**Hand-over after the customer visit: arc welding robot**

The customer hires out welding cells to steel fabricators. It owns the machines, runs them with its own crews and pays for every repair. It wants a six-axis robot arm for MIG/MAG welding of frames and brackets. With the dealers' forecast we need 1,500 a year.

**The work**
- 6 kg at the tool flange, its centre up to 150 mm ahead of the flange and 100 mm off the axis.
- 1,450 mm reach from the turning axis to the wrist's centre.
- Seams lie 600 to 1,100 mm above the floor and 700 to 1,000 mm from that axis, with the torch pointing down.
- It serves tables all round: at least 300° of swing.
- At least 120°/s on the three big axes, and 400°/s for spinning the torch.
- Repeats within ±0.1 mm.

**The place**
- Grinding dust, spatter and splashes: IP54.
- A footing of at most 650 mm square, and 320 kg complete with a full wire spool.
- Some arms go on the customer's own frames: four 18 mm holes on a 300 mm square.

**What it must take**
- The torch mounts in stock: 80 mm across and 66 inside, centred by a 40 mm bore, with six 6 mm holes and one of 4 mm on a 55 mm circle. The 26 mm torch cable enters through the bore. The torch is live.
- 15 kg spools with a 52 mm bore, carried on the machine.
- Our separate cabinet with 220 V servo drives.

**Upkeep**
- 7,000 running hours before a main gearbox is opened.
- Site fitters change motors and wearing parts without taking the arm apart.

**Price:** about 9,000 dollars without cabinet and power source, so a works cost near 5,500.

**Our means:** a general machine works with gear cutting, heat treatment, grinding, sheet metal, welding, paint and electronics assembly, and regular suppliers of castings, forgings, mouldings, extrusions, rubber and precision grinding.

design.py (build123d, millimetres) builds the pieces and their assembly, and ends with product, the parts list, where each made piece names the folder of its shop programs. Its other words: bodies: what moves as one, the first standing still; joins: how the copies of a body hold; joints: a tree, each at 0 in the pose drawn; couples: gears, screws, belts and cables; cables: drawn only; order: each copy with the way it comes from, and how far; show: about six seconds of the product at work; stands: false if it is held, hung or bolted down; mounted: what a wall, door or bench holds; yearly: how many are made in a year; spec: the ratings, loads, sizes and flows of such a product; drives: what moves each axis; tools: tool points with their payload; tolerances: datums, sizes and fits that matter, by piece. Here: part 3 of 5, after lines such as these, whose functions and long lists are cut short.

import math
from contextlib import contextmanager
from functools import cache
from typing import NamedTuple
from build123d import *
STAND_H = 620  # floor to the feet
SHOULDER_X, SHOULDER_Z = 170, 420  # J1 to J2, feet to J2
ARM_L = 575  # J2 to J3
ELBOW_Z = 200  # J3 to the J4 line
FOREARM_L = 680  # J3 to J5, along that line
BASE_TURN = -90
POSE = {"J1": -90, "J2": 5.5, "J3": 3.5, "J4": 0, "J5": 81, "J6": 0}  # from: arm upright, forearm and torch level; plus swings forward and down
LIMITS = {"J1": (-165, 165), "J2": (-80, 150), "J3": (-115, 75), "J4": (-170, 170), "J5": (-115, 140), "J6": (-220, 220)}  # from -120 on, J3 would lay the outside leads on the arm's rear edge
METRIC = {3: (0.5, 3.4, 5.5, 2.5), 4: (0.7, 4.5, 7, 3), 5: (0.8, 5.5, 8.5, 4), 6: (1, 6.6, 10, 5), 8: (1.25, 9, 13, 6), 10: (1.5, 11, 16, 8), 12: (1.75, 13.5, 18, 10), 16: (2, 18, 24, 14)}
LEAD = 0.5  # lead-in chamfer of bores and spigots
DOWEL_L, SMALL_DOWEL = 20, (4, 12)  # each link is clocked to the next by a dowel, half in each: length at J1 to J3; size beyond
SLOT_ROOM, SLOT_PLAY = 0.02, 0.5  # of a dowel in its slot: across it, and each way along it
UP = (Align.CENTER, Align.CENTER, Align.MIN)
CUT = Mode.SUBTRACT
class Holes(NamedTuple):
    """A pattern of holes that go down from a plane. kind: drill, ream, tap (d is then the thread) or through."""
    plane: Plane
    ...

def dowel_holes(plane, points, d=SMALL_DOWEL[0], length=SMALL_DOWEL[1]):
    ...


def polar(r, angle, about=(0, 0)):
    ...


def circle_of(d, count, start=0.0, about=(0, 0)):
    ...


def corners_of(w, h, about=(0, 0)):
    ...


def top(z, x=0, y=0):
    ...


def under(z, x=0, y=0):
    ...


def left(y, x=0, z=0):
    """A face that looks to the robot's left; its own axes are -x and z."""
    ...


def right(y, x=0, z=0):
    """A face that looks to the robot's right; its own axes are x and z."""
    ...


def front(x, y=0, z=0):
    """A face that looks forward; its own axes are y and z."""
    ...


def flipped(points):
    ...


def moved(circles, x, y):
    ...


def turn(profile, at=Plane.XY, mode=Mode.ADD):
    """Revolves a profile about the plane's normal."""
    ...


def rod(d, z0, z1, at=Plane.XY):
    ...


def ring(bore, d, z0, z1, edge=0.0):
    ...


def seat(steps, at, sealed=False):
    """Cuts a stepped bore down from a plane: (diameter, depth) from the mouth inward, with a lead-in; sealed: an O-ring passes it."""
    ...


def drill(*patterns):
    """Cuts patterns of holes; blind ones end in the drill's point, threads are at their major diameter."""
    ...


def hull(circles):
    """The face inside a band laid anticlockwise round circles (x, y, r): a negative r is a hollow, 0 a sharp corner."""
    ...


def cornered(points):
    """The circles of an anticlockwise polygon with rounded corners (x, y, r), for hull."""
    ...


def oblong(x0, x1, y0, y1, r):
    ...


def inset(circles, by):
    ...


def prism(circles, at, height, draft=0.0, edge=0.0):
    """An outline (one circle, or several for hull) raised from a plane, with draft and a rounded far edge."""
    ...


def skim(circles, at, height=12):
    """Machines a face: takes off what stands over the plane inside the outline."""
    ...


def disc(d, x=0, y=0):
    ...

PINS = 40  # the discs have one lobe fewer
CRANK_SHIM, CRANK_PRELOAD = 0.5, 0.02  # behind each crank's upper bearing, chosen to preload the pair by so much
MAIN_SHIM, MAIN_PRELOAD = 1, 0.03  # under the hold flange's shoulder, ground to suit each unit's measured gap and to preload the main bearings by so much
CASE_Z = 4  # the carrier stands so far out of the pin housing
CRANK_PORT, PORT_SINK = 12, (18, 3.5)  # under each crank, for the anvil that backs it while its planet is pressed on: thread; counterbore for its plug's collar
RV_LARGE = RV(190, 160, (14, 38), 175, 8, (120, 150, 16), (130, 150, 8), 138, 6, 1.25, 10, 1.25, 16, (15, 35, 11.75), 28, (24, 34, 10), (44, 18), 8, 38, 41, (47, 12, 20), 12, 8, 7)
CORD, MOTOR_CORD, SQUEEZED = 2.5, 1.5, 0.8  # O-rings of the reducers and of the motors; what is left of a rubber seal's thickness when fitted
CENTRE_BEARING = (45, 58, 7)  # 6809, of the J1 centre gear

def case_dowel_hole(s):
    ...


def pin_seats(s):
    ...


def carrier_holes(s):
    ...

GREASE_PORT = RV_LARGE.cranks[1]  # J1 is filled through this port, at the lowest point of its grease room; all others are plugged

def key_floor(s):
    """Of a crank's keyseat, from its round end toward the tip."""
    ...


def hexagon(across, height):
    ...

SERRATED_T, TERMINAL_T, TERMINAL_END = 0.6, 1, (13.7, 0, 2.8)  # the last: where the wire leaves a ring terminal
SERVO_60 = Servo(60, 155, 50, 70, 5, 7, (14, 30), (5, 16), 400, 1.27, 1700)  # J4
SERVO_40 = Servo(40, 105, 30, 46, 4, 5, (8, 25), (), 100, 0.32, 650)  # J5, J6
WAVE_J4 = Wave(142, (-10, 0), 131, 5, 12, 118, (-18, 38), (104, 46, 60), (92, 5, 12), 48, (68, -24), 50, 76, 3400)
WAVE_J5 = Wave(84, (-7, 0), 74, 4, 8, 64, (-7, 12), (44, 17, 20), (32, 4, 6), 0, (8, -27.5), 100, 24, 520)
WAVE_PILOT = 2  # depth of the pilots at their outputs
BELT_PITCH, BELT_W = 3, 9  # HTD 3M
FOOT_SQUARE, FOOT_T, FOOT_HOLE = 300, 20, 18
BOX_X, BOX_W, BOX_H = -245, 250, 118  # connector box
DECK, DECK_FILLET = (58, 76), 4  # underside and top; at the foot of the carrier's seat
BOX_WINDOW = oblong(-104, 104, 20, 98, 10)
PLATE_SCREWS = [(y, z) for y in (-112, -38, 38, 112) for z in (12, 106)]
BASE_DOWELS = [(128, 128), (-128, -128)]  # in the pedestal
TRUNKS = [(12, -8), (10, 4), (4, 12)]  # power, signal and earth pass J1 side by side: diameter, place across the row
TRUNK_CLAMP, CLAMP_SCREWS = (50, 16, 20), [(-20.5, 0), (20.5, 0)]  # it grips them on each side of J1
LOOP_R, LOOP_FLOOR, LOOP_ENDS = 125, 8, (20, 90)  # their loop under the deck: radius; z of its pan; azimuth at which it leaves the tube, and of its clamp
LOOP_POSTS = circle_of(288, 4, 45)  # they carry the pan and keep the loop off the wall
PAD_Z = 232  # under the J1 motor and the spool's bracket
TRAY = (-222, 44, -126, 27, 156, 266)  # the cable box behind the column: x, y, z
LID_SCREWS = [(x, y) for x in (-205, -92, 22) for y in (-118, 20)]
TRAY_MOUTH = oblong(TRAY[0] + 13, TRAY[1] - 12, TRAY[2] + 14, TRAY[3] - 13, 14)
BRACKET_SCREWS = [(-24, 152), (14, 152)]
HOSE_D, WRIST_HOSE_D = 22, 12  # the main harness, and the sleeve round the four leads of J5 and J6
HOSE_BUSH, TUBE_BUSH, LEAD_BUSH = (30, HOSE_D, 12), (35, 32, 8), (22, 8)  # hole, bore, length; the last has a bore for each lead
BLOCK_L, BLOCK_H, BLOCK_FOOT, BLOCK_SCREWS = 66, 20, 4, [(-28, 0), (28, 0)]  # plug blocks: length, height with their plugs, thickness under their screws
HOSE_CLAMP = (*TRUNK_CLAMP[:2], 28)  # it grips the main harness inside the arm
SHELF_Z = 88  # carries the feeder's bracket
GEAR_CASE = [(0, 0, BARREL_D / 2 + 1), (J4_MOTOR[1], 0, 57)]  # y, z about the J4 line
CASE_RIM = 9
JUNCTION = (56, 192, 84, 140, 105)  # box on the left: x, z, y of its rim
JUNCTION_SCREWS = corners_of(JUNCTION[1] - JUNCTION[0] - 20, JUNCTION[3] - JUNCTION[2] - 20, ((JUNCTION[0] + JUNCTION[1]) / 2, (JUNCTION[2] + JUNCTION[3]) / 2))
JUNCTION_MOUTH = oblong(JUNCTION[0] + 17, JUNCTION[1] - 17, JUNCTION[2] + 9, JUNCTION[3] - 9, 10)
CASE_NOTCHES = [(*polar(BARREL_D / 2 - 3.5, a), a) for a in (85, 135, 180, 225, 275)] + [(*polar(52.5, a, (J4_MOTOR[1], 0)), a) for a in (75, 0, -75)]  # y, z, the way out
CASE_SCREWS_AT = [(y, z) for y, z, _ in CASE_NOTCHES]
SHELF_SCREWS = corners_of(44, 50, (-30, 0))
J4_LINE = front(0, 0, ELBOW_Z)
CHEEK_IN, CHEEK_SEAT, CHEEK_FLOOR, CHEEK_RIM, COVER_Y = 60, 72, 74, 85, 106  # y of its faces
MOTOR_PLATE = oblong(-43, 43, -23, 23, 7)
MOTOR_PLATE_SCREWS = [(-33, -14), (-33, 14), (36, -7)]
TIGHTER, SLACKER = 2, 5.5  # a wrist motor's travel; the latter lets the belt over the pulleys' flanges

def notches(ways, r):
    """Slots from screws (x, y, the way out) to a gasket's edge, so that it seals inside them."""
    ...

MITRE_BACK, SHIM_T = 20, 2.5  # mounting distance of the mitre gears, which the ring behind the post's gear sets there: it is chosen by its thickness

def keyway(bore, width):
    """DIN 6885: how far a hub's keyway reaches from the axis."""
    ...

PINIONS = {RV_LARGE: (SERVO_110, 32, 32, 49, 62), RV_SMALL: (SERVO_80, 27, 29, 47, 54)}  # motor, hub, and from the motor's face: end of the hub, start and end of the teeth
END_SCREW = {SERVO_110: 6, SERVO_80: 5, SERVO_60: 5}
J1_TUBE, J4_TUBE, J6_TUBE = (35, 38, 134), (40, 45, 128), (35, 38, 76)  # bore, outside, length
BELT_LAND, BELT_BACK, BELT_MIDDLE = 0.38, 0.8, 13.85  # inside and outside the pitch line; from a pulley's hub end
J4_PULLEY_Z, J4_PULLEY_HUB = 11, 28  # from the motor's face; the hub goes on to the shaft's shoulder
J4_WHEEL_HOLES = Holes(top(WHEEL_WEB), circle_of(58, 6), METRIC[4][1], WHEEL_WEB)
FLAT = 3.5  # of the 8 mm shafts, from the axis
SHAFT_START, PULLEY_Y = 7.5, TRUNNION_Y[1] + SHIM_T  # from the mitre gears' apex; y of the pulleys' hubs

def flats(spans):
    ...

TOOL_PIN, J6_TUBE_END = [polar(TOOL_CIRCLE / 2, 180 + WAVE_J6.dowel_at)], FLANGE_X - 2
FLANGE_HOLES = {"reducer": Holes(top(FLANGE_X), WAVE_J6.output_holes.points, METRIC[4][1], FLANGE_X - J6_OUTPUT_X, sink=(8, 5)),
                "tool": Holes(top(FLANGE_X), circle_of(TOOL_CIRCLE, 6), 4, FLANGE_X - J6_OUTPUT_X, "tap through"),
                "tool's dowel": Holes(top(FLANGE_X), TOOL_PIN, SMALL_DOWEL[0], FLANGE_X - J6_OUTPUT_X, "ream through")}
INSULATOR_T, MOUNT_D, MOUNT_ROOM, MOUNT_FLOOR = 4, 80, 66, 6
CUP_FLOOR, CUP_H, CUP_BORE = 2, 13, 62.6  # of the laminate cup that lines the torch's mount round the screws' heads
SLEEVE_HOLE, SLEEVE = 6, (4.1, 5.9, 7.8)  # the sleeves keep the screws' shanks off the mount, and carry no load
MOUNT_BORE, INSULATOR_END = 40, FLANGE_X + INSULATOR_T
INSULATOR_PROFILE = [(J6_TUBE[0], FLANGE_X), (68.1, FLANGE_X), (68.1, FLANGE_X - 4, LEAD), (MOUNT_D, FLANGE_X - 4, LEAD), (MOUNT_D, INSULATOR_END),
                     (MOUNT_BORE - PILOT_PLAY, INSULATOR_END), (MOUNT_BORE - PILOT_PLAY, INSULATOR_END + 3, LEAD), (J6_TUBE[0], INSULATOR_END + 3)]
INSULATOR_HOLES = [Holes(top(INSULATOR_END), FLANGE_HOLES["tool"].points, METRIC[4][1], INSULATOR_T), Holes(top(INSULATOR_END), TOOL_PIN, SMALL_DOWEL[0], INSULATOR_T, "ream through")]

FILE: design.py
@cache
def make_insulator():
    with BuildPart() as insulator:
        turn(INSULATOR_PROFILE)
        drill(*INSULATOR_HOLES)
    return insulator.part


CUP_PROFILE = [(J6_TUBE[0], 0), (MOUNT_ROOM - 0.2, 0, LEAD), (MOUNT_ROOM - 0.2, CUP_H), (CUP_BORE, CUP_H, LEAD), (CUP_BORE, CUP_FLOOR), (J6_TUBE[0], CUP_FLOOR)]
CUP_HOLES = Holes(under(0), FLANGE_HOLES["tool"].points, SLEEVE_HOLE, CUP_FLOOR)


@cache
def make_insulating_cup():
    with BuildPart() as liner:
        turn(CUP_PROFILE)
        drill(CUP_HOLES)
    return liner.part


CLAMP_RING_T = 5
CLAMP_RING_PROFILE = ring(MOUNT_BORE - 2, CUP_BORE - 0.2, 0, CLAMP_RING_T, LEAD)
CLAMP_RING_HOLES = Holes(top(CLAMP_RING_T), FLANGE_HOLES["tool"].points, 4.3, CLAMP_RING_T)


@cache
def make_clamp_ring():
    with BuildPart() as clamp:  # it spreads the force of the torch's six screws over the cup's floor
        turn(CLAMP_RING_PROFILE)
        drill(CLAMP_RING_HOLES)
    return clamp.part


# ---------------------------------------------------------------- plate and sheet: flat on z = 0
PLATE_T, FLOOR_PLATE, TOP_PLATE, PIPE = 19.05, 550, 360, (215.9, 7.938)
ANCHORS = corners_of(490, 380) + corners_of(380, 490)
TOP_T = 18  # the top plate, once it is faced on the welded pedestal


def blank(outline, thickness, *holes, windows=()):
    """holes: (diameter, points)."""
    with BuildPart() as plate:
        with BuildSketch():
            add(hull(outline))
            for d, points in holes:
                with Locations(*points):
                    Circle(d / 2, mode=CUT)
            for window in windows:
                add(hull(window), mode=CUT)
        extrude(amount=thickness)
    return plate.part


def square(side, r):
    return oblong(-side / 2, side / 2, -side / 2, side / 2, r)


@cache
def make_floor_plate():
    return blank(square(FLOOR_PLATE, 10), PLATE_T, (20, ANCHORS))


TOP_PLATE_DOWEL = dowel_holes(top(TOP_T), flipped(BASE_DOWELS)[:1], RV_LARGE.dowel, DOWEL_L)
DOWEL_SLOT = [(*polar(way, -45, flipped(BASE_DOWELS)[1]), (RV_LARGE.dowel + SLOT_ROOM) / 2) for way in (-1, 1)]  # for the second dowel, in line with the first


def top_plate_blank():
    return blank(square(TOP_PLATE, 10), PLATE_T, (FOOT_HOLE, corners_of(FOOT_SQUARE, FOOT_SQUARE)), (60, [(0, 0)]))  # the middle hole vents the column


@cache
def make_top_plate():
    with BuildPart() as plate:
        add(top_plate_blank())
        skim(square(TOP_PLATE + 20, 1), top(TOP_T))
        skim(DOWEL_SLOT, top(TOP_T), -TOP_PLATE_DOWEL.depth)
        drill(TOP_PLATE_DOWEL)
    return plate.part


@cache
def make_column():
    with BuildPart() as column:
        turn(ring(PIPE[0] - 2 * PIPE[1], PIPE[0], 0, STAND_H - PLATE_T - TOP_T))
    return column.part


PANEL_T, LID_T, BRACKET_T, COVER_T, POST_T, GASKET_T = 4.76, 3.04, 3.42, 7.94, 9.53, 1.5
GASKET_GAP = SQUEEZED * GASKET_T
PANEL_SHAPE = oblong(-121, 121, 4, BOX_H - 4, 6)


class Connector(NamedTuple):
    at: tuple  # on the plate, seen from behind
    insert: float  # its length

    screws = property(lambda s: corners_of(32, s.insert + 26))
    taps = property(lambda s: Holes(top(PANEL_T), moved(s.screws, *s.at), 4, PANEL_T, "tap through"))

    def outline(self, width, beyond, r):
        """It reaches so far beyond each end of the insert."""
        return oblong(-width / 2, width / 2, -self.insert / 2 - beyond, self.insert / 2 + beyond, r)


SOCKETS = POWER_SOCKET, SIGNAL_SOCKET = Connector((-72, 59), 57), Connector((-16, 59), 44)  # heavy-duty connectors, sizes 10B and 6B
BOARD, BOARD_AT, BOARD_HOLES = (56, 36), (62, 78), corners_of(48, 28)
PACK_AT, PACK_SCREWS, EARTH_AT = (62, 39), [(-31, 0), (31, 0)], (20, 62)
PANEL_TAPS = {"power": POWER_SOCKET.taps, "signal": SIGNAL_SOCKET.taps,
              "board": Holes(top(PANEL_T), moved(BOARD_HOLES, *BOARD_AT), 3, PANEL_T, "tap through"),
              "pack": Holes(top(PANEL_T), moved(PACK_SCREWS, *PACK_AT), 3, PANEL_T, "tap through"),
              "earth": Holes(top(PANEL_T), [EARTH_AT], 5, PANEL_T, "tap through")}


def panel_blank():
    return blank(PANEL_SHAPE, PANEL_T, (METRIC[5][1], PLATE_SCREWS), windows=[moved(s.outline(35, 2, 3), *s.at) for s in SOCKETS])


@cache
def make_connector_plate():
    with BuildPart() as plate:
        add(panel_blank())
        drill(*PANEL_TAPS.values())
    return plate.part


PAN_D, PAN_T = 310, 1.21  # under the trunks' loop


@cache
def make_loop_pan():
    with BuildPart() as pan:
        with BuildSketch():
            Circle(PAN_D / 2)
            with Locations(*LOOP_POSTS):
                Circle(METRIC[4][1] / 2, mode=CUT)
        extrude(amount=PAN_T)
    return pan.part


TRAY_LEADS = [(-178, -8), (4, -62)]
TRAY_STUD, JUNCTION_STUD = [Holes(top(LID_T), [at], 5, LID_T, "tap through") for at in ((-130, -94), (150, 119))]  # for each lid's earth lead
TRAY_SHAPE, JUNCTION_SHAPE = oblong(TRAY[0] + 3, TRAY[1] - 4, TRAY[2] + 2, TRAY[3] - 1, 6), inset(oblong(*JUNCTION[:4], 10), 2)


def tray_lid_blank():
    return blank(TRAY_SHAPE, LID_T, (METRIC[5][1], LID_SCREWS), (LEAD_BUSH[0], TRAY_LEADS))


@cache
def make_tray_lid():
    with BuildPart() as lid:
        add(tray_lid_blank())
        drill(TRAY_STUD)
    return lid.part


def junction_lid_blank():
    return blank(JUNCTION_SHAPE, LID_T, (METRIC[4][1], JUNCTION_SCREWS))


@cache
def make_junction_lid():
    with BuildPart() as lid:
        add(junction_lid_blank())
        drill(JUNCTION_STUD)
    return lid.part


@cache
def make_connector_gasket():
    return blank(PANEL_SHAPE, GASKET_T, (METRIC[5][1], PLATE_SCREWS), windows=[BOX_WINDOW])


@cache
def make_tray_gasket():
    return blank(TRAY_SHAPE, GASKET_T, (METRIC[5][1], LID_SCREWS), windows=[TRAY_MOUTH])


@cache
def make_junction_gasket():
    return blank(JUNCTION_SHAPE, GASKET_T, (METRIC[4][1], JUNCTION_SCREWS), windows=[JUNCTION_MOUTH])


@cache
def make_gear_gasket():
    return blank(GEAR_CASE, GASKET_T, windows=[inset(GEAR_CASE, CASE_RIM + 1), *notches(CASE_NOTCHES, METRIC[4][1] / 2)])


J4_SEAL = (J4_TUBE[1], 62, 7)
J4_SEAL_LIP = J4_SEAL[1] - 6  # it is pressed in from the inside, up to this lip


def gear_cover_blank():
    return blank(GEAR_CASE, COVER_T, (J4_SEAL_LIP, [(0, 0)]))


GEAR_COVER_HOLES = Holes(top(COVER_T), CASE_SCREWS_AT, METRIC[4][1], COVER_T)


@cache
def make_gear_cover():
    with BuildPart() as cover:
        add(gear_cover_blank())
        seat([J4_SEAL[1:]], top(COVER_T))
        drill(GEAR_COVER_HOLES)
    return cover.part


MOTOR_PLATE_TAPS = Holes(top(PANEL_T), SERVO_40.bolts, SERVO_40.screw, PANEL_T, "tap through")


def motor_plate_blank():
    slots = [[(x + TIGHTER, y, 2.25), (x - SLACKER, y, 2.25)] for x, y in MOTOR_PLATE_SCREWS]  # the motor slides to tighten its belt
    return blank(MOTOR_PLATE, PANEL_T, (SERVO_40.pilot + 0.3, [(0, 0)]), windows=slots)


@cache
def make_motor_plate():
    with BuildPart() as plate:
        add(motor_plate_blank())
        drill(MOTOR_PLATE_TAPS)
    return plate.part


TAPPED_PLATE_HOLES = Holes(top(PANEL_T), SERVO_60.bolts, SERVO_60.screw, PANEL_T, "tap through")


def tapped_plate_blank():
    return blank(square(62, 6), PANEL_T, (SERVO_60.pilot, [(0, 0)]))


@cache
def make_tapped_plate():
    with BuildPart() as plate:  # it slides with the J4 motor, behind the elbow's wall
        add(tapped_plate_blank())
        drill(TAPPED_PLATE_HOLES)
    return plate.part


CHANNEL = (-228, 12, 90, 32)  # the feeder's bracket: from, to, width, height
FEEDER_SCREWS = corners_of(100, 44, (-156, 0))


@cache
def make_feeder_bracket():
    x0, x1, w, h = CHANNEL
    with BuildPart() as bracket:
        with BuildSketch(front(x0)):
            add(hull(cornered([(-w / 2, 0, 2 * BRACKET_T), (w / 2, 0, 2 * BRACKET_T), (w / 2, h, 0), (w / 2 - BRACKET_T, h, 0), (w / 2 - BRACKET_T, BRACKET_T, BRACKET_T),
                               (BRACKET_T - w / 2, BRACKET_T, BRACKET_T), (BRACKET_T - w / 2, h, 0), (-w / 2, h, 0)])))
        extrude(amount=x1 - x0)
        drill(Holes(top(BRACKET_T), SHELF_SCREWS + FEEDER_SCREWS, METRIC[6][1], BRACKET_T))
    return bracket.part


SPOOL, SPOOL_D, SPOOL_Y = (-48, 457), 270, (230, 330)  # x, z of its axis, in the turret
POST_FACE, FOOT_END, FOOT_X = 198, 141, (-46, 36)  # y of the bracket's outer face and of its foot's end
BEND_R = 15  # inside its foot
BEND_Z = PAD_Z + POST_T + BEND_R
INLET, INLET_TILT = (-196, 598), 20
SPOOL_POST = cornered([(FOOT_X[0], BEND_Z, 0), (FOOT_X[1], BEND_Z, 0), (FOOT_X[1], 300, 40), (2, 480, 50), (-166, 645, 6), (-232, 592, 6), (-100, 440, 40), (FOOT_X[0], 300, 40)])
SPOOL_POST_HOLES = [(METRIC[8][1], circle_of(60, 3, 90, SPOOL) + [INLET])]


@cache
def make_spool_bracket():
    t, bend = POST_T, POST_FACE - POST_T - BEND_R
    with BuildPart() as bracket:
        add(right(POST_FACE).location * blank(SPOOL_POST, t, *SPOOL_POST_HOLES))
        with BuildSketch(front(FOOT_X[0])):
            add(hull([(FOOT_END, PAD_Z, 0), (bend, BEND_Z, BEND_R + t), (POST_FACE, BEND_Z + 1, 0), (POST_FACE - t, BEND_Z + 1, 0), (bend, BEND_Z, -BEND_R), (FOOT_END, PAD_Z + t, 0)]))
        extrude(amount=FOOT_X[1] - FOOT_X[0])
        drill(Holes(top(PAD_Z + t), BRACKET_SCREWS, METRIC[8][1], t))
    return bracket.part


BOARD_T, STANDOFF = 1.6, 8


@cache
def make_battery_board():
    return blank(oblong(-BOARD[0] / 2, BOARD[0] / 2, -BOARD[1] / 2, BOARD[1] / 2, 2), BOARD_T, (3.2, BOARD_HOLES))


# ---------------------------------------------------------------- bought units: servo motors

def servo_levels(s):
    """Rear of the case, of the brake and of the encoder's cap."""
    return -round(0.6 * s.length), -round(0.81 * s.length), -s.length


def servo_plugs(s):
    """y and z of the mouths of the power plug and of the encoder's."""
    y = s.size / 2 + (0.36 * s.size if s.size > 60 else s.size / 8)
    return (y, servo_levels(s)[0] + 0.2 * s.size), (y, 0.105 * s.length - s.length)


def servo_barrel(s, z0, z1):
    with BuildSketch(top(z0)) as section:
        Rectangle(s.size - 1, s.size - 1)
        with Locations(*circle_of(s.circle + 2 * s.screw, 4, 45)):
            Circle(METRIC[s.screw][2] / 2 + s.screw + 0.5, mode=CUT)
    return extrude(section.sketch, z1 - z0, dir=(0, 0, 1), mode=Mode.PRIVATE)


def servo_plug(s, which):
    y, z = servo_plugs(s)[which]
    d, foot = 0.24 * s.size, 0.36 * s.size - y
    turn([(0, foot), (1.25 * d, foot), (1.25 * d, 0.55 * foot), (d, 0.55 * foot), (d, 0.4 * foot), (1.15 * d, 0.4 * foot), (1.15 * d, 0.15 * foot), (0.75 * d, 0), (0, 0)], left(y, 0, z))


@cache
def make_motor_case(s):
    back = servo_levels(s)[0]
    with BuildPart() as case:
        add(prism(square(s.size, s.size / 14), top(0), -s.flange))
        add(servo_barrel(s, back, -s.flange))
        turn(ring(0, s.pilot, -1, s.boss, 0.3))
        servo_plug(s, 0)
        turn([(0, back), (s.shaft[0] + 3.1, back), (s.shaft[0] + 3.1, back + 6), (0.8 * s.size, back + 6), (0.8 * s.size, -s.flange - 4), (s.shaft[0] + 3.1, -s.flange - 4), (s.shaft[0] + 3.1, s.boss), (0, s.boss)], mode=CUT)
        drill(Holes(top(0), s.bolts, METRIC[s.screw][1], s.flange))
    return case.part


@cache
def make_motor_winding(s):
    with BuildPart() as winding:
        turn(ring(0.46 * s.size, 0.8 * s.size, servo_levels(s)[0] + 9, -s.flange - 7, s.size / 25))
    return winding.part


@cache
def make_motor_rotor(s):
    """With its magnets, brake disc and code disc; the key or flat lies on +x."""
    (d, length), (z1, z2, z3), journal, magnets = s.shaft, servo_levels(s), s.shaft[0] + 3, 0.44 * s.size
    with BuildPart() as rotor:
        turn([(0, z3 + 7), (0.5 * s.size, z3 + 7), (0.5 * s.size, z3 + 8), (d / 2, z3 + 8), (d / 2, z2), (journal, z2), (journal, z1 - 5), (0.68 * s.size, z1 - 5), (0.68 * s.size, z1 - 2), (journal, z1 - 2),
              (journal, z1 + 14), (magnets, z1 + 14), (magnets, -s.flange - 12), (journal, -s.flange - 12), (journal, s.boss + 0.5), (d, s.boss + 0.5), (d, length, LEAD), (0, length)])
        if s.key:
            with BuildSketch(front(d / 2 - 3, 0, length - 3 - s.key[1] / 2)):
                SlotOverall(s.key[1], s.key[0] - 0.02, rotation=90)
            extrude(amount=keyway(d, s.key[0]) - 0.3 - d / 2 + 3)
            drill(Holes(top(length), [(0, 0)], END_SCREW[s], 16, "tap"))
        else:
            flats([(PULLEY_Y - CHEEK_SEAT, length)])
    return rotor.part


@cache
def make_motor_brake(s):
    z1, z2, _ = servo_levels(s)
    with BuildPart() as brake:
        add(servo_barrel(s, z2, z1))
        turn([(0, z2), (s.shaft[0] + 4, z2), (s.shaft[0] + 4, z1 - 5.3), (0.72 * s.size, z1 - 5.3), (0.72 * s.size, z1), (0, z1)], mode=CUT)
    return brake.part


@cache
def make_motor_encoder(s):
    _, z2, z3 = servo_levels(s)
    with BuildPart() as encoder:
        add(prism(disc(0.9 * s.size), top(z2), z3 - z2, 2, s.size / 16))
        servo_plug(s, 1)
        add(rod(0.62 * s.size, z3 + 4, z2), mode=CUT)
    return encoder.part


# ---------------------------------------------------------------- bought units: strain wave reducers, mitre gears, pulleys, belts

def wave_sizes(s):
    """Diameter of the flexspline, and of the input shaft inside the unit; z of the rear wall and of the output bearing."""
    return 0.7 * s.body, max(s.bore + 5, 12), s.ends[0] + 3, s.output[1] - 2 * s.taps[1] - 4


@cache
def make_wave_housing(s):
    cup, shaft, z0, z1 = wave_sizes(s)
    with BuildPart() as housing:
        turn([(shaft + 0.1, s.ends[0]), (s.body, s.ends[0], LEAD), (s.body, s.ends[1], LEAD), (s.output[0] + 0.1, s.ends[1]), (s.output[0] + 0.1, z1 - 0.1), (cup + 0.6, z1 - 0.1), (cup + 0.6, z0), (shaft + 0.1, z0)])
        turn([(s.body - 2, s.flange[0]), (s.d, s.flange[0], LEAD), (s.d, s.flange[1], LEAD), (s.body - 2, s.flange[1])])
        drill(Holes(top(s.flange[1]), s.bolts, METRIC[s.screw][1], s.flange[1] - s.flange[0]))
    return housing.part


@cache
def make_wave_output(s):
    (cup, _, z0, z1), (d, z2, pilot) = wave_sizes(s), s.output
    cup = min(cup, d - 0.4)
    with BuildPart() as output:
        turn([(cup - 1.4, z0 + 0.5), (cup, z0 + 0.5), (cup, z1), (d, z1), (d, z2, LEAD), (pilot, z2, LEAD), (pilot, z2 - WAVE_PILOT - 0.5), (s.bore, z2 - WAVE_PILOT - 0.5), (s.bore, z1), (cup - 1.4, z1)])
        drill(s.output_holes, s.dowel)
    return output.part


J4_INPUT_HOLES = Holes(under(WAVE_J4.input[1]), J4_WHEEL_HOLES.points, 4, 5.5, "tap through")


@cache
def make_wave_input(s):
    (cup, shaft, z0, z1), (d, end) = wave_sizes(s), s.input
    cam, top_z = min(cup, s.output[0] - 0.4) - 2, min(z0 + 12, z1 - 1)
    with BuildPart() as generator:
        turn([(s.bore, end), (d, end, LEAD), (d, s.ends[0] - LEAD), (shaft, s.ends[0] - LEAD), (shaft, z0 + 1), (cam, z0 + 1), (cam, top_z), (s.bore, top_z)])
        if s is WAVE_J4:
            drill(J4_INPUT_HOLES)
        if s is WAVE_J5:
            flats([(end, CHEEK_SEAT - PULLEY_Y)])
    return generator.part


MITRE_TEETH, MITRE_SCREW, PULLEY_SCREW = 20, 15.6, 3.75


@cache
def make_mitre_gear():
    """Module 1; the apex is the origin, the hub lies toward +z, a tooth gap and the set screw on +x."""
    half = [(0.56, -1.25), (0.68, -0.6), (0.92, 0), (1.44, 1), (1.62, 1.3)]
    gap = Wire.make_polygon([(10 + h / math.sqrt(2), w, 10 - h / math.sqrt(2)) for w, h in half + flipped(half)[::-1]])
    with BuildPart() as gear:
        turn([(8.02, 7.1), (11.6, 7.1), (13.8, 6), (21.4, 9.3), (17.6, 11.2), (14, 11.2), (14, MITRE_BACK - 0.5), (10.4, MITRE_BACK - 0.5), (10.4, MITRE_BACK), (8.02, MITRE_BACK)])
        with PolarLocations(0, MITRE_TEETH):
            add(Solid.make_loft([scale(gap, f, about=(0, 0, 0), mode=Mode.PRIVATE).wire() for f in (0.55, 1.1)], ruled=True), mode=CUT)
        add(rod(4, 0, 8, front(0, 0, MITRE_SCREW)), mode=CUT)
    return gear.part


PULLEY_L = 20.2


def pulley_body(teeth, bore, hub, start):
    r = teeth * BELT_PITCH / math.tau - BELT_LAND
    turn([(bore + 0.02, start), (hub, start), (hub, 7.5), (2 * r + 4, 7.5), (2 * r + 4, 8.7), (2 * r, 8.7), (2 * r, 19), (2 * r + 4, 19), (2 * r + 4, PULLEY_L), (bore + 0.02, PULLEY_L)])
    groove = Face(Wire.make_polygon([(r + 0.2, -1.1), (r + 0.2, 1.1), (r - 1.28, 0.6), (r - 1.28, -0.6)]))
    extrude([Pos(0, 0, 8.7) * Rot(0, 0, k * 360 / teeth) * groove for k in range(teeth)], 10.3, dir=(0, 0, 1), mode=CUT)


@cache
def make_pulley(teeth):
    with BuildPart() as pulley:
        pulley_body(teeth, SERVO_40.shaft[0], 16, 0)
        add(rod(4, 0, 9, front(0, 0, PULLEY_SCREW)), mode=CUT)
    return pulley.part


@cache
def make_keyed_pulley(teeth):
    bore, key = SERVO_60.shaft[0], SERVO_60.key[0]
    with BuildPart() as pulley:
        pulley_body(teeth, bore, J4_PULLEY_HUB, SERVO_60.boss + 0.5 - J4_PULLEY_Z)
        Box(keyway(bore, key), key, 60, align=(Align.MIN, Align.CENTER, Align.CENTER), mode=CUT)
    return pulley.part


def belt_phases(b):
    """Where a tooth lies on the motor's pulley and on the other, in degrees from the line between them."""
    (r1, r2), lean = b.radii, math.asin((b.radii[0] - b.radii[1]) / b.span)
    return math.degrees(math.pi / 2 - lean), math.degrees(math.pi / 2 - lean + b.span * math.cos(lean) / r2)


@cache
def make_belt(b):
    """The motor's pulley is at the origin, the other on +x."""
    (r1, r2), lean = b.radii, math.asin((b.radii[0] - b.radii[1]) / b.span)
    run, wrap = b.span * math.cos(lean), r2 * (math.pi - 2 * lean)

    def point(s, h):
        side, along = (1, s) if s < run + wrap / 2 else (-1, 2 * run + wrap - s)
        centre, r, beyond = ((0, 0), r1, along) if along < 0 else ((b.span, 0), r2, along - run) if along > run else ((0, 0), r1, 0)
        x, y = polar(r + h, 90 - math.degrees(lean + beyond / r), centre)
        slide = along if 0 <= along <= run else 0
        return x + slide * math.cos(lean), side * (y - slide * math.sin(lean))
    tooth = [(-0.95, -BELT_LAND), (-0.45, -1.5), (0.45, -1.5), (0.95, -BELT_LAND)]
    with BuildPart() as belt:
        with BuildSketch(top(-BELT_W / 2)):
            add(hull([(0, 0, r1 + BELT_BACK), (b.span, 0, r2 + BELT_BACK)]))
            Polygon(*[point(k * BELT_PITCH + u, h) for k in range(b.teeth) for u, h in tooth][::-1], align=None, mode=CUT)
        extrude(amount=BELT_W)
    return belt.part


# ---------------------------------------------------------------- bought units: electrics and fittings

@cache
def make_socket(s):
    with BuildPart() as socket:  # bulkhead housing with its insert
        add([prism(s.outline(43, 18, 4), top(0), 5), prism(s.outline(43, 8, 5), top(0), 24), prism(s.outline(33, 0, 3), top(-14), 46)])
        add([prism([(-10, 14, 4), (0, 34, 5), (10, 14, 4)][::-1], front(side * 21.5), side * 1.5) for side in (1, -1)])  # the locking lever's arms
        drill(Holes(top(5), s.screws, METRIC[4][1], 5))
    return socket.part


HOOD_END = 104


@cache
def make_hood(s):
    with BuildPart() as hood:
        add(prism(s.outline(43, 8, 5), top(24), 50, 3, 5))
        turn([(0, 70), (34, 70), (34, 84), (30, 84), (30, 96), (24, HOOD_END), (0, HOOD_END)])
        add(prism(s.outline(33.4, 0.2, 3), top(24), 9), mode=CUT)
    return hood.part


BLOCK_PLUG, BLOCK_PLUGS = (21, 18), [(-11.5, 0), (11.5, 0)]  # size of the signal plug; places of the motor plug and of the signal plug
POLE_PITCH, POLE_COLUMNS, TURRET_ROWS, ELBOW_ROWS = 5.08, 4, 6, 3  # of the motor plugs' contacts, each in a chamber of its own


def motor_plug_size(rows):
    return [round(n * POLE_PITCH + 2) for n in (POLE_COLUMNS, rows)]

@cache
def make_plug_block(rows):
    plugs = motor_plug_size(rows), BLOCK_PLUG
    w = max(size[1] for size in plugs) + 4
    with BuildPart() as block:  # a metal frame with two sockets
        add([prism(oblong(-BLOCK_L / 2, BLOCK_L / 2, -w / 2, w / 2, 4), top(0), BLOCK_FOOT), prism(oblong(-24, 24, -w / 2, w / 2, 1), top(0), 2 * BLOCK_FOOT)])
        for at, size in zip(BLOCK_PLUGS, plugs):
            with Locations((*at, BLOCK_FOOT)):
                Box(*size, BLOCK_FOOT, align=UP, mode=CUT)
        drill(Holes(top(BLOCK_FOOT), BLOCK_SCREWS, METRIC[4][1], BLOCK_FOOT))
    return block.part


@cache
def make_block_plug():
    with BuildPart() as plug:
        Box(*BLOCK_PLUG, BLOCK_H - BLOCK_FOOT, align=UP)
        chamfer(plug.faces().sort_by(Axis.Z)[-1].edges(), 1)
    return plug.part


@cache
def make_motor_plug(rows):
    with BuildPart() as plug:
        Box(*motor_plug_size(rows), BLOCK_H - BLOCK_FOOT, align=UP)
        chamfer(plug.faces().sort_by(Axis.Z)[-1].edges(), LEAD)
        with Locations(top(BLOCK_H - BLOCK_FOOT)), GridLocations(POLE_PITCH, POLE_PITCH, POLE_COLUMNS, rows):
            Hole(1.5, 4)
    return plug.part


@cache
def make_battery_pack():
    with BuildPart() as pack:
        add([prism(oblong(-36, 36, -7, 7, 3), top(0), 3), prism(oblong(-26.5, 26.5, -15.5, 15.5, 3), top(0), 17, 0, 2)])
        drill(Holes(top(3), PACK_SCREWS, METRIC[3][1], 3))
    return pack.part


@cache
def make_standoff():
    with BuildPart() as standoff:
        add([hexagon(5.5, STANDOFF), rod(3, -PANEL_T, 0)])
        add(rod(3, STANDOFF - 6, STANDOFF), mode=CUT)
    return standoff.part


CLAMP_HOLES = Holes(under(0), CLAMP_SCREWS, 5, 12, "tap")


@cache
def make_hose_clamp():
    """The hose runs along y."""
    w, length, h = HOSE_CLAMP
    with BuildPart() as clamp:  # its two halves are drawn as one
        add(prism(cornered([(-w / 2, 0, 0), (w / 2, 0, 0), (w / 2, h, 10), (-w / 2, h, 10)]), right(length / 2), length))
        add(rod(HOSE_D, -length, length, right(0, 0, h / 2)), mode=CUT)
        drill(CLAMP_HOLES)
    return clamp.part


@cache
def make_trunk_clamp():
    """The cables run along y."""
    _, length, h = TRUNK_CLAMP
    with BuildPart() as clamp:  # its two halves and their rubber linings are drawn as one
        Box(*TRUNK_CLAMP, align=UP)
        fillet(clamp.edges().filter_by(Axis.Z), 3)
        add([rod(d, -length, length, right(0, across, h / 2)) for d, across in TRUNKS], mode=CUT)
        drill(Holes(top(h), CLAMP_SCREWS, METRIC[5][1], h))
    return clamp.part


LOOP_POST, LOOP_POST_THREADS = (8, DECK[0] - LOOP_FLOOR), (8, 12)  # diameter, length; length of its stud, depth of its thread


@cache
def make_loop_post():
    (d, length), (stud, depth) = LOOP_POST, LOOP_POST_THREADS
    with BuildPart() as post:
        add([hexagon(10, 5), rod(d, 0, length), rod(4, -stud, 0)])
        add(rod(4, length - depth, length), mode=CUT)
    return post.part


@cache
def make_anchor():
    with BuildPart() as stud:  # what stands above the floor
        turn([(0, 0), (16, 0), (16, 62, 1), (0, 62)])
    return stud.part


LEAD_D, CLIP_REACH = 16, 19


@cache
def make_lead_clamp():
    """The screw's hole is the origin; the lead runs along y."""
    with BuildPart() as clip:
        add([prism(oblong(-CLIP_REACH, 6, -6, 6, 1), top(0), 1.6), rod(LEAD_D + 4.4, -6, 6, left(0, -CLIP_REACH, LEAD_D / 2 + 2.3))])
        add([rod(LEAD_D + 0.4, -7, 7, left(0, -CLIP_REACH, LEAD_D / 2 + 2.3)), rod(METRIC[5][1], 0, 2)], mode=CUT)
    return clip.part


# ---------------------------------------------------------------- bought units: wire feeder, in the elbow's frame
FEEDER_FOOT, FEEDER_PLATE_Y, FEEDER_FRONT = (SHELF_Z + BRACKET_T, 143), (-32, -12), 16
FEEDER_SIDE = cornered([(-226, 143, 6), (-96, 143, 6), (-80, 176, 8), (-84, 256, 4), (-232, 256, 8), (-232, 170, 8)])
FEEDER_BAY = cornered([(-222, 150, 6), (-100, 150, 6), (-94, 247, 6), (-224, 247, 6)])
DRIVE_ROLLS, PRESSURE_ROLLS = [[(x, ELBOW_Z + side * 20.7) for x in (-119, -199)] for side in (-1, 1)]
IDLER = (-159, 172)
LEVER_SCREWS = Holes(left(8), flipped([(-149, 239), (-169, 239), (-159, 222)]), 5, 10, "drill")  # the levers' pivots and the wire guide's screw
FEEDER_KNOBS = [(-92, 256), (-212, 256)]
FEEDER_MOTOR = Plane((-222, -40, 240), (0, 1, 0), (-math.cos(math.radians(42)), 0, math.sin(math.radians(42))))
FEEDER_HOLES = Holes(under(FEEDER_FOOT[0]), FEEDER_SCREWS, 6, 16, "tap")
TORCH_SOCKET_X, FEEDER_INLET_X, GAS_LINE = -24, -262, front(0, -20, 156)


@cache
def make_feeder_foot():
    with BuildPart() as foot:  # it insulates the feeder from the arm
        add(prism(oblong(-220, -92, -34, 34, 6), top(FEEDER_FOOT[0]), FEEDER_FOOT[1] - FEEDER_FOOT[0]))
        drill(FEEDER_HOLES, Holes(top(FEEDER_FOOT[1]), [(-110, -20), (-200, -20)], 8, 6))
    return foot.part


@cache
def make_feeder_frame():
    y0, y1 = FEEDER_PLATE_Y
    with BuildPart() as frame:
        add(prism(FEEDER_SIDE, right(y0), y0 - FEEDER_FRONT, 0, 2))
        add(prism(FEEDER_BAY, right(y1), y1 - 20), mode=CUT)
        for (x, z), way in zip(PRESSURE_ROLLS, (-1, 1)):  # the two levers
            add(prism([(x, z + 6, 19), (x + 29 * way, z + 18, 8)], right(y1), y1 + 7))
        add(prism([(-159, ELBOW_Z, 6), (-159, 240, 7)], right(y1), y1 - 8))  # the wire guide between the rolls
        add([rod(11, y1, 8, left(0, x, z)) for x, z in flipped(LEVER_SCREWS.points[:2])])
        drill(LEVER_SCREWS)
        add([rod(10, y1, 12, left(0, x, z)) for x, z in DRIVE_ROLLS + PRESSURE_ROLLS + [IDLER]])
        add(prism([(*IDLER, 26), (-200, 222, 26)], right(y0), 36, 0, 4))  # the worm gear's case
        add(rod(72, 0, 70, FEEDER_MOTOR.offset(26)), mode=CUT)
        add(rod(50, -20, 26, FEEDER_MOTOR))
        add([rod(16, FEEDER_INLET_X, -230, J4_LINE), rod(30, -84, -80, J4_LINE)])
        add([rod(8, z - 8, z, top(0, x, 4)) for x, z in FEEDER_KNOBS] + [rod(14, -84, -80, J4_LINE), rod(10, -94, -80, GAS_LINE), rod(20, 20, 26, FEEDER_MOTOR)], mode=CUT)
        add([rod(8, 137, 143, top(0, x, -20)) for x in (-110, -200)])
    return frame.part


@cache
def make_feeder_lid():
    with BuildPart() as lid:  # clear; it keeps fingers from the rolls
        add(prism(inset(FEEDER_SIDE, 2), right(FEEDER_FRONT), -2))
        add(prism(FEEDER_BAY, right(FEEDER_FRONT), 4))  # its rim is pushed into the bay
        add(prism(inset(FEEDER_BAY, 2), right(FEEDER_FRONT), 4), mode=CUT)
    return lid.part


@cache
def make_feed_roll(d):
    with BuildPart() as roll:
        turn([(10, -6), (d, -6, 0.8), (d, -0.7), (d - 1, 0), (d, 0.7), (d, 7, 0.8), (0.6 * d, 7), (0.55 * d, 14, 1), (10, 14)])
    return roll.part


@cache
def make_feeder_knob():
    with BuildPart() as knob:
        turn([(0, -8), (8, -8), (8, 8), (18, 8), (20, 38, 3), (0, 38)])
        with PolarLocations(11, 8):
            with Locations((0, 0, 14)):
                Cylinder(2.2, 30, align=UP, mode=CUT)
    return knob.part


@cache
def make_feeder_motor():
    with BuildPart() as motor:
        turn([(0, 20), (20, 20), (20, 26), (66, 26, 2), (66, 72), (68, 72), (68, 84, 4), (30, 84), (26, 90, 1), (0, 90)])
    return motor.part


@cache
def make_gas_valve():
    with BuildPart() as valve:  # on a block that also takes the welding lead's stud and the feeder's plug
        add([rod(10, -94, -76, GAS_LINE), prism(oblong(-78, -44, -34, 26, 4), top(134), 34, 0, 3), rod(26, 26, 48, left(0, -61, 151)), rod(12, -52, -34, left(0, -61, 151))])
    return valve.part


@cache
def make_torch_socket():
    with BuildPart() as socket:
        turn([(0, -84), (14, -84), (14, -80), (44, -80), (44, -70, 1), (30, -70), (30, -52), (42, -52, 1), (42, -34, 1), (32, -34), (30, TORCH_SOCKET_X), (0, TORCH_SOCKET_X)])
    return socket.part


# ---------------------------------------------------------------- bought units: spool and its holder, z from the bracket's face
SPOOL_Z = [y - POST_FACE for y in SPOOL_Y]
GUARD_D, GUARD_T, SPINDLE = 320, 3, 20
GUARD_SPACER = (8.4, 18, 3.2)  # steel rings in the guard's holes carry the spindle, so that its screws don't squeeze the guard
SPINDLE_HOLES = Holes(under(GUARD_SPACER[2]), circle_of(60, 3, 270), 8, GUARD_T + 13 - GUARD_SPACER[2], "tap through")


@cache
def make_spool_guard():
    with BuildPart() as guard:  # open to the rear, which is +x
        turn([(24, 0), (GUARD_D - 16, 0, 5), (GUARD_D, SPOOL_Z[1] + 4), (GUARD_D - 2 * GUARD_T, SPOOL_Z[1] + 4), (GUARD_D - 16 - 2 * GUARD_T, GUARD_T, 4), (24, GUARD_T)])
        add(prism([(*polar(62, 10), 8), (*polar(280, -48), 0), (*polar(400, 10), 0), (*polar(280, 66), 0)], top(-1), 200), mode=CUT)
        drill(Holes(top(GUARD_T), circle_of(60, 3, 90), GUARD_SPACER[1] + 0.2, GUARD_T))
    return guard.part


@cache
def make_spindle():
    with BuildPart() as spindle:
        turn([(0, GUARD_SPACER[2]), (80, GUARD_SPACER[2]), (80, GUARD_T + 13, 1), (SPINDLE, GUARD_T + 13), (SPINDLE, SPOOL_Z[1] + 8), (24, SPOOL_Z[1] + 8), (24, SPOOL_Z[1] + 15, 2), (0, SPOOL_Z[1] + 15)])
        drill(SPINDLE_HOLES)
    return spindle.part


@cache
def make_spool_hub():
    with BuildPart() as hub:  # its friction brake bears on the spindle's flange; the pin drives the spool
        turn([(SPINDLE + 0.1, GUARD_T + 13), (44, GUARD_T + 13), (44, SPOOL_Z[0] - 6), (104, SPOOL_Z[0] - 6), (104, SPOOL_Z[0]), (50, SPOOL_Z[0]), (50, SPOOL_Z[1] + 7.9), (SPINDLE + 0.1, SPOOL_Z[1] + 7.9)])
        add(rod(10, SPOOL_Z[0], SPOOL_Z[0] + 12, top(0, 44.5)))
    return hub.part


@cache
def make_spool_nut():
    with BuildPart() as nut:
        turn([(50, SPOOL_Z[1]), (72, SPOOL_Z[1]), (70, SPOOL_Z[1] + 10, 2), (50, SPOOL_Z[1] + 10)])
        with PolarLocations(38, 10):
            Cylinder(4.5, 400, mode=CUT)
    return nut.part


@cache
def make_spool():
    z0, z1 = SPOOL_Z
    with BuildPart() as spool:  # 52 bore and driving hole of ISO 544
        turn([(52, z0), (SPOOL_D, z0, 1), (SPOOL_D, z0 + 5), (150, z0 + 5), (150, z1 - 5), (SPOOL_D, z1 - 5), (SPOOL_D, z1, 1), (52, z1)])
        with BuildSketch(top(z1)):
            Circle(SPOOL_D / 2 - 5)
            Circle(76, mode=CUT)
            with PolarLocations(SPOOL_D / 3 + 12, 24):
                Rectangle(70, 2.5, mode=CUT)
        extrude(amount=-2.5, mode=CUT)
        with BuildSketch(top(z1)):
            Circle(71)
            Circle(38, mode=CUT)
            with PolarLocations(55, 6):
                Rectangle(40, 4, mode=CUT)
        extrude(amount=z0 + 16 - z1, mode=CUT)
        add(rod(11, z0, z0 + 13, top(0, 44.5)), mode=CUT)
    return spool.part


WIRE_D = 246


@cache
def make_wire_coil():
    with BuildPart() as coil:
        turn(ring(150, WIRE_D, SPOOL_Z[0] + 5, SPOOL_Z[1] - 5))
    return coil.part


INLET_POST_D, INLET_Z, INLET_ENDS = 28, sum(SPOOL_Z) / 2, (-30, 32)  # the last: of the inlet, from its shoulder
INLET_POST_PROFILE = ring(0, INLET_POST_D, 0, INLET_Z + INLET_POST_D / 2, 1)
INLET_POST_HOLES = {"foot": Holes(under(0), [(0, 0)], 8, 16, "tap"), "inlet": Holes(left(INLET_POST_D / 2, 0, INLET_Z), [(0, 0)], 12, INLET_POST_D, "tap through")}


@cache
def make_inlet_post():
    with BuildPart() as post:  # made of laminate: the wire is live back to the spool, and this keeps it 55 from the bracket's screw
        turn(INLET_POST_PROFILE)
        drill(*INLET_POST_HOLES.values())
    return post.part


@cache
def make_wire_inlet():
    mouth, end = INLET_ENDS
    with BuildPart() as inlet:  # the wire runs through a bell mouth into the conduit's coupling
        turn([(10, mouth), (12, mouth, 0.5), (12, 0), (19, 0), (19, end, 2), (3, end), (3, mouth + 14), (4, mouth + 7), (6.5, mouth + 2)])
    return inlet.part


# ---------------------------------------------------------------- bought units: torch, z along J6 from the J5 axis
MOUNT = (INSULATOR_END, 205)
MOUNT_HOLES = Holes(top(MOUNT[0] + MOUNT_FLOOR), FLANGE_HOLES["tool"].points, SLEEVE_HOLE, MOUNT_FLOOR)
SENSOR_HOLES = Holes(top(MOUNT[1]), circle_of((MOUNT_D + MOUNT_ROOM) / 2, 4, 45), 4, 10, "tap")
SENSOR_END, NECK_D, NECK_END, NECK_R, NECK_BEND, NECK_TIP, NOZZLE_L = 316, 20, 585, 80, 22, 40, 68
TORCH_CABLE = 26
NECK_TURN = Pos(NECK_R, 0, NECK_END) * Rot(0, NECK_BEND, 0) * Pos(-NECK_R, 0, 0)  # the end of the bend


@cache
def make_torch_mount():
    z0, z1 = MOUNT
    with BuildPart() as mount:
        turn([(MOUNT_BORE, z0, LEAD), (MOUNT_D, z0, 1), (MOUNT_D, z1, 1), (MOUNT_ROOM, z1), (MOUNT_ROOM, z0 + MOUNT_FLOOR), (MOUNT_BORE, z0 + MOUNT_FLOOR)])
        with PolarLocations(0, 4):
            add(prism(oblong(-13, 13, z0 + 22, z1 - 18, 6), front(28), 14), mode=CUT)
        drill(MOUNT_HOLES, SENSOR_HOLES, Holes(top(z0 + MOUNT_FLOOR), TOOL_PIN, SMALL_DOWEL[0], MOUNT_FLOOR))
    return mount.part


@cache
def make_shock_sensor():
    z = MOUNT[1]
    with BuildPart() as sensor:
        turn([(0, z - 12), (30, z - 12), (30, z), (MOUNT_D, z), (MOUNT_D, z + 18, 1.5), (62, z + 18), (62, z + 32), (46, z + 55), (35, z + 55), (35, z + 74), (40, z + 74, 1), (40, z + 88, 1), (35, z + 88), (35, SENSOR_END, 3), (0, SENSOR_END)])
        drill(Holes(top(z + 18), SENSOR_HOLES.points, METRIC[4][1], 18))
    return sensor.part


@cache
def make_torch_neck():
    with BuildPart() as neck:
        add([rod(NECK_D, SENSOR_END, NECK_END), NECK_TURN * rod(NECK_D, 0, NECK_TIP)])
        with BuildSketch(top(NECK_END)):
            Circle(NECK_D / 2)
        revolve(axis=Axis((NECK_R, 0, NECK_END), (0, 1, 0)), revolution_arc=NECK_BEND)
    return neck.part


@cache
def make_gas_nozzle():
    with BuildPart() as nozzle:  # with the contact tip inside
        turn([(0, 0), (24, 0, 1), (24, 44), (18, NOZZLE_L), (15, NOZZLE_L), (20, 44), (20, 20), (8, 20), (6, NOZZLE_L - 2), (0, NOZZLE_L - 2)])
    return nozzle.part


# ---------------------------------------------------------------- where each copy stands, on which body, and how it goes in
BASE = Pos(0, 0, STAND_H) * Rot(0, 0, BASE_TURN)
TURRET = BASE * Rot(0, 0, POSE["J1"])
ARM = TURRET * Pos(SHOULDER_X, 0, SHOULDER_Z) * Rot(0, POSE["J2"], 0)
ELBOW = ARM * Pos(0, 0, ARM_L) * Rot(0, POSE["J3"], 0)
FOREARM = ELBOW * Pos(0, 0, ELBOW_Z) * Rot(POSE["J4"], 0, 0)
HAND = FOREARM * Pos(FOREARM_L, 0, 0) * Rot(0, POSE["J5"], 0)
TOOL = HAND * Rot(POSE["J6"], 0, 0) * front(0).location
OVER = Rot(180, 0, 0)
LARGE_PEAK = 1030  # N m at a start or stop of the large reducer; its crank bearings last 8000 h at 412 N m and 15 rpm
WASHERS = {4: (4.3, 9, 0.8), 6: (6.4, 12, 1.6), 8: (8.4, 16, 1.6), 12: (13, 24, 2.5)}  # ISO 7089
NUT_M5 = (5, 8, 4.7)  # ISO 4032
# Cap screws are class 12.9, tightened as 8.8 where they bear on aluminium or sheet, and go in with medium threadlocker.
# Less is taken at the torch's clamp ring (2 N m), the covers' sleeves, the loop's posts and the plug blocks (1.2), the inlet post, feeder's foot, hose clamps and trunk clamps (3), and the board and battery (0.4).
# These, the spindle's screws and the earth screws go in dry: threadlocker cracks PC and ABS, and insulates.
# The faces of the strain wave units and the trunnion take anaerobic sealant. Neither these nor the grease is drawn

places, bodies, joins, joints, couples, drives, order = {}, {"stand": []}, [], [], [], [], []
benches = [order]


def on(frame, plane, z=0.0, angle=0.0):
    return frame * plane.location * Pos(0, 0, z) * Rot(0, 0, angle)


def up(frame, z=0.0, angle=0.0):
    return on(frame, Plane.XY, z, angle)


def spot(frame, point=(0, 0, 0)):
    return [round(c, 6) + 0.0 for c in (frame * Pos(point)).position]


def heading(frame, way=(0, 0, 1)):
    return [round(c, 9) + 0.0 for c in ((frame * Pos(way)).position - frame.position).normalized()]


def put(piece, body, *where):
    names = [f"{piece}-{len(places.get(piece, [])) + k + 1}" for k in range(len(where))]
    places.setdefault(piece, []).extend(where)
    bodies.setdefault(body, []).extend(names)
    return names


def step(names, frame, way=1, travel=100, **more):
    benches[-1].append({"put": names, "from": heading(frame, way if isinstance(way, tuple) else (0, 0, way)), "travel": travel, **more})


def fit(piece, body, *where, way=1, travel=100, **held):
    """Places copies and puts them in along their own z, or along way; held: a join and the copy that it holds them to."""
    names = put(piece, body, *where)
    step(names, where[0], way, travel)
    joins.extend([name, other, kind] for kind, other in held.items() for name in names)
    return names[0] if len(names) == 1 else names


@contextmanager
def group(name):
    benches.append([])
    yield
    order.append({"group": name, "steps": benches.pop()})


def screws(body, frame, holes, grip, length):
    """Cap screws through grip into a pattern of threads."""
    return fit(f"Screw M{holes.d}x{length}", body, *[frame * at for at in holes.places(grip)], travel=length + 2)


def washered(body, frame, holes, grip, length):
    """The same on washers, which keep the heads out of aluminium and of slots."""
    fit(f"Washer M{holes.d}", body, *[frame * at for at in holes.places(grip)], travel=10)
    screws(body, frame, holes, grip + WASHERS[holes.d][2], length)


def dowels(piece, body, frame, holes, into):
    """Pressed in by half their length."""
    fit(piece, body, *[frame * at for at in holes.places(1 - holes.depth)], travel=30, press=into)


def earth_screw(body, at):
    """A ring terminal on a washer that bites through the paint; gives the terminal's frame."""
    fit("Serrated washer", body, at, travel=40)
    fit("Ring terminal", body, up(at, SERRATED_T), travel=40)
    fit("Screw M5x10", body, up(at, SERRATED_T + TERMINAL_T), travel=40)
    return up(at, SERRATED_T)


def lid_stud(body, inside):
    """The same under a nut, on a screw that is fast in a lid."""
    fit("Screw M5x12", body, up(inside, -LID_T) * OVER, travel=14)
    for piece, z in (("Serrated washer", 0), ("Ring terminal", SERRATED_T), ("Nut M5", SERRATED_T + TERMINAL_T)):
        fit(piece, body, up(inside, z), travel=14)
    return up(inside, SERRATED_T)


def plug_block(body, frame, holes, block, plugs, angle=0.0):
    """On its casting, with its plugs toward the box's mouth."""
    at = on(frame, holes.plane, 0, angle)
    step(put(block, body, at) + [name for piece, (x, y) in zip(plugs, BLOCK_PLUGS) for name in put(piece, body, at * Pos(x, y, BLOCK_FOOT))], at, travel=70)
    screws(body, frame, holes, BLOCK_FOOT, 10)


def trunk_clamp(body, frame, holes):
    """It is tightened with J1 at zero and the cables untwisted."""
    fit("Trunk clamp", body, on(frame, holes.plane), travel=70)
    screws(body, frame, holes, TRUNK_CLAMP[2], 30)


def through(holes, d):
    """The same pattern, taken as the way of screws that go down through it."""
    return holes._replace(d=d)


def bearing(name, at, outer_body, inner_body, way=1, travel=100):
    rings = put(f"{name} outer ring", outer_body, at) + put(f"{name} inner ring", inner_body, at)
    step(rings, at, way, travel)
    return rings


def press(*pairs):  # shafts under ball bearings have the bore's own size here, where a drawing gives k5
    joins.extend([a, b, "press"] for a, b in pairs)


def hinge(name, parent, child, frame, **more):
    joints.append({"name": name, "type": "hinge", "on": parent, "moves": child, "at": spot(frame), "axis": heading(frame), **more})


def main_axis(name, parent, child, frame):
    hinge(name, parent, child, frame, range=[end - POSE[name] for end in LIMITS[name]])


def follows(follower, driver, ratio, between, **more):
    couples.append({"follows": follower, "drive": driver, "ratio": ratio, "between": between, **more})


def meshed(angle, teeth, other, toward):
    """How a gear stands that meshes, in the direction toward, with one that stands at angle."""
    return toward + 180 - (angle - toward) * teeth / other + 180 / other


def reducer(axis, s, at, turned, carrier_body, housing_body):
    """Builds an RV reducer on its carrier's frame; turned: the housing against the carrier. Gives the cranks' angle and the copies that others meet."""
    size, crank_angle, (b0, b1), case_at = "Large" if s is RV_LARGE else "Small", PINS * turned, s.band, up(at, 0, turned)
    throw, crank_bodies = polar(s.throw, crank_angle), [f"{axis} crank A", f"{axis} crank B"]
    housing = fit(f"{size} pin housing", housing_body, case_at)
    fit(f"{size} dowel", housing_body, case_at * case_dowel_hole(s).places(-DOWEL_L / 2)[0], travel=50, press=housing)
    lower = bearing(f"{size} main bearing", up(at, s.flange[0]), housing_body, carrier_body, -1)
    fit(f"{size} output seal", housing_body, up(at, CASE_Z), way=-1, press=housing)
    carrier = fit(f"{size} carrier", carrier_body, at, way=-1)
    dowels(f"{size} dowel", carrier_body, at, carrier_holes(s)["output dowel"], carrier)
    cups = [[up(at * Pos(x, y), s.cups[0]), up(at * Pos(x, y), s.cups[1]) * OVER] for x, y in s.cranks]
    fit(f"{size} taper bearing cup", carrier_body, *[ends[0] for ends in cups], press=carrier)
    disc_bodies, discs_at = [f"{axis} disc 1", f"{axis} disc 2"], [at * Pos(side * throw[0], side * throw[1], b0 + 0.3 + k * (s.disc + 0.4)) for k, side in enumerate((1, -1))]
    discs, cranks = [fit(f"{size} cycloid disc", disc_bodies[0], discs_at[0])], []
    for body, (x, y), ends in zip(crank_bodies, s.cranks, cups):
        with group(body):
            cranks.append(fit(f"{size} crankshaft", body, up(at * Pos(x, y), 0, crank_angle)))
            for disc_body, disc_at, end, way in zip(disc_bodies, discs_at, ends, (-1, 1)):
                fit(f"{size} roller cage", disc_body, disc_at * Pos(x, y), way=way)
                fit(f"{size} thrust washer", body, up(end, s.journal[2]), way=-1)
                fit(f"{size} taper bearing cone", body, end, way=-1, press=cranks[-1])
        step([f"@{body}"], at)
    discs.append(fit(f"{size} cycloid disc", disc_bodies[1], up(discs_at[1], 0, 180)))
    for body, disc_at in zip(disc_bodies, discs_at):
        hinge(body, crank_bodies[0], body, disc_at * Pos(s.crank_r, 0, s.disc / 2))
    fit(f"{size} ring pin", housing_body, *[case_at * Pos(x, y, b0 + 0.5) for x, y in pin_seats(s).points])
    upper = bearing(f"{size} main bearing", up(at, b1), housing_body, carrier_body)
    fit(f"{size} preload shim", carrier_body, up(at, s.case_top - MAIN_PRELOAD / 2))
    dowels(f"{size} dowel", carrier_body, at, carrier_holes(s)["dowels"], carrier)
    hold = fit(f"{size} hold flange", carrier_body, at)
    screws(carrier_body, at, carrier_holes(s)["posts"], s.hold_top - b1 - s.screw, 30 if s is RV_LARGE else 20)
    fit(f"{size} taper bearing cup", carrier_body, *[ends[1] for ends in cups], way=-1, press=hold)
    fit(f"{size} crank shim", carrier_body, *[at * Pos(x, y, s.cup_clip - CRANK_SHIM) for x, y in s.cranks])
    fit(f"{size} cup circlip", carrier_body, *[at * Pos(x, y, s.cup_clip) for x, y in s.cranks], snap=hold)
    press((lower[0], housing), (upper[0], housing), (lower[1], carrier), (upper[1], hold))
    centre = bearing("Centre bearing", up(at, s.hold_top - CENTRE_BEARING[2]), carrier_body, "J1 wheel") if axis == "J1" else None
    planets = []
    for body, crank, (x, y) in zip(crank_bodies, cranks, s.cranks):
        crank_at = up(at * Pos(x, y), s.planet_z, crank_angle)
        fit(f"{size} planet key", body, on(up(crank_at, -s.planet_z), key_floor(s)), way=(0, 1, 0), travel=20)
        planets.append(fit(f"{axis} planet gear", body, crank_at, press=crank))
        fit(f"{size} circlip", body, up(crank_at, s.face + 0.1), snap=crank)
        hinge(body, carrier_body, body, at * Pos(x, y, b0))
    fit("Crank plug", carrier_body, *[on(at, under(PORT_SINK[1], *port)) for port in s.cranks if (axis, port) != ("J1", GREASE_PORT)], travel=12)
    fit(f"{size} O-ring", housing_body, up(at, sum(s.groove) / 2))
    ratio = -PINS if axis == "J2" else PINS  # at J2 the carrier turns, at J1 and J3 the pin housing
    follows(crank_bodies[0], axis, ratio, [discs[0], housing])
    for body, lobed in zip(disc_bodies, discs):  # rolling on the pins, they turn back on their eccentrics
        follows(body, axis, -ratio, [lobed, housing])
    return crank_angle, planets, carrier, hold, centre


def motor(axis, s, at, body, rotor_angle):
    """Places a servo motor; gives its parts, case and rotor first."""
    parts = put(f"Motor {s.size} case", body, at) + put(f"Motor {s.size} rotor", f"{axis} rotor", up(at, 0, rotor_angle))
    parts += [name for part in ("winding", "brake", "encoder") for name in put(f"Motor {s.size} {part}", body, at)]
    hinge(f"{axis} rotor", body, f"{axis} rotor", at)
    return parts


def drive(axis, s, parts, ratio, efficiency, most, speed, **more):
    """most: what the reducer bears at a start or stop."""
    rated = round(s.torque * ratio * efficiency)
    drives.append({"joint": axis, "by": parts[:2], "rated": rated, "peak": min(3 * rated, most), "speed": speed, "brake": True, **more})


def geared_motor(axis, rv, at, body, frame, holes, angle):
    """A motor with its input pinion, built aside and screwed on."""
    s, tip = PINIONS[rv][0], PINIONS[rv][-1]
    with group(f"{axis} motor"):
        parts = motor(axis, s, at, body, angle)
        step(parts, at)
        fit(f"Motor {s.size} O-ring", body, up(at, SQUEEZED * MOTOR_CORD / 2))
        pinion = fit("Large pinion" if rv is RV_LARGE else "Small pinion", f"{axis} rotor", up(at, 0, angle))
        screws(f"{axis} rotor", at, Holes(top(tip), [(0, 0)], END_SCREW[s], 0), 0, 40 if rv is RV_LARGE else 35)
    step([f"@{axis} motor"], at, -1, 80)
    screws(body, frame, holes, s.flange, 25 if rv is RV_LARGE else 20)
    return parts, pinion


def wave(axis, s, at, housing_body, output_body, input_body, input_angle=0.0, output_at=None):
    """A strain wave unit, with the dowel in its output."""
    parts = put(f"{axis} reducer housing", housing_body, at) + put(f"{axis} reducer output", output_body, output_at or at) + put(f"{axis} reducer input", input_body, up(at, 0, input_angle))
    step(parts, at)
    dowels("Wrist dowel", output_body, output_at or at, s.dowel, parts[1])
    hinge(input_body, housing_body, input_body, at)
    follows(input_body, axis, -s.ratio, [parts[2], parts[1]], unit=True)
    return parts


def along(frame, *moves):
    return [[round(c, 3) for c in (frame * Pos(move)).position - frame.position] for move in moves]


def lay_belt(axis, body, at, driven, motor_pulley, wheel):
    belt = put(f"{axis} belt", body, up(at, BELT_MIDDLE))
    order.append({"put": belt, "in_place": "wound"})  # an endless belt, laid over its pulleys and tightened by sliding the motor
    couples.append({"follows": f"{axis} rotor", "drive": driven, "between": [motor_pulley, wheel], "belt": belt[0]})


def set_screw(body, at, z, away):
    """On the flat of a shaft; it comes along the shaft, then in."""
    benches[-1].append({"put": put("Set screw M4x4", body, on(at, front(FLAT + 4, 0, z))), "path": along(at, (20, 0, 0), (0, 0, away))})


# the pedestal: fillet welds all round both ends of the column
floor_plate = fit("Floor plate", "stand", Pos())
column = fit("Column", "stand", Pos(0, 0, PLATE_T), weld=floor_plate)
fit("Top plate", "stand", up(BASE, -TOP_T), weld=column)
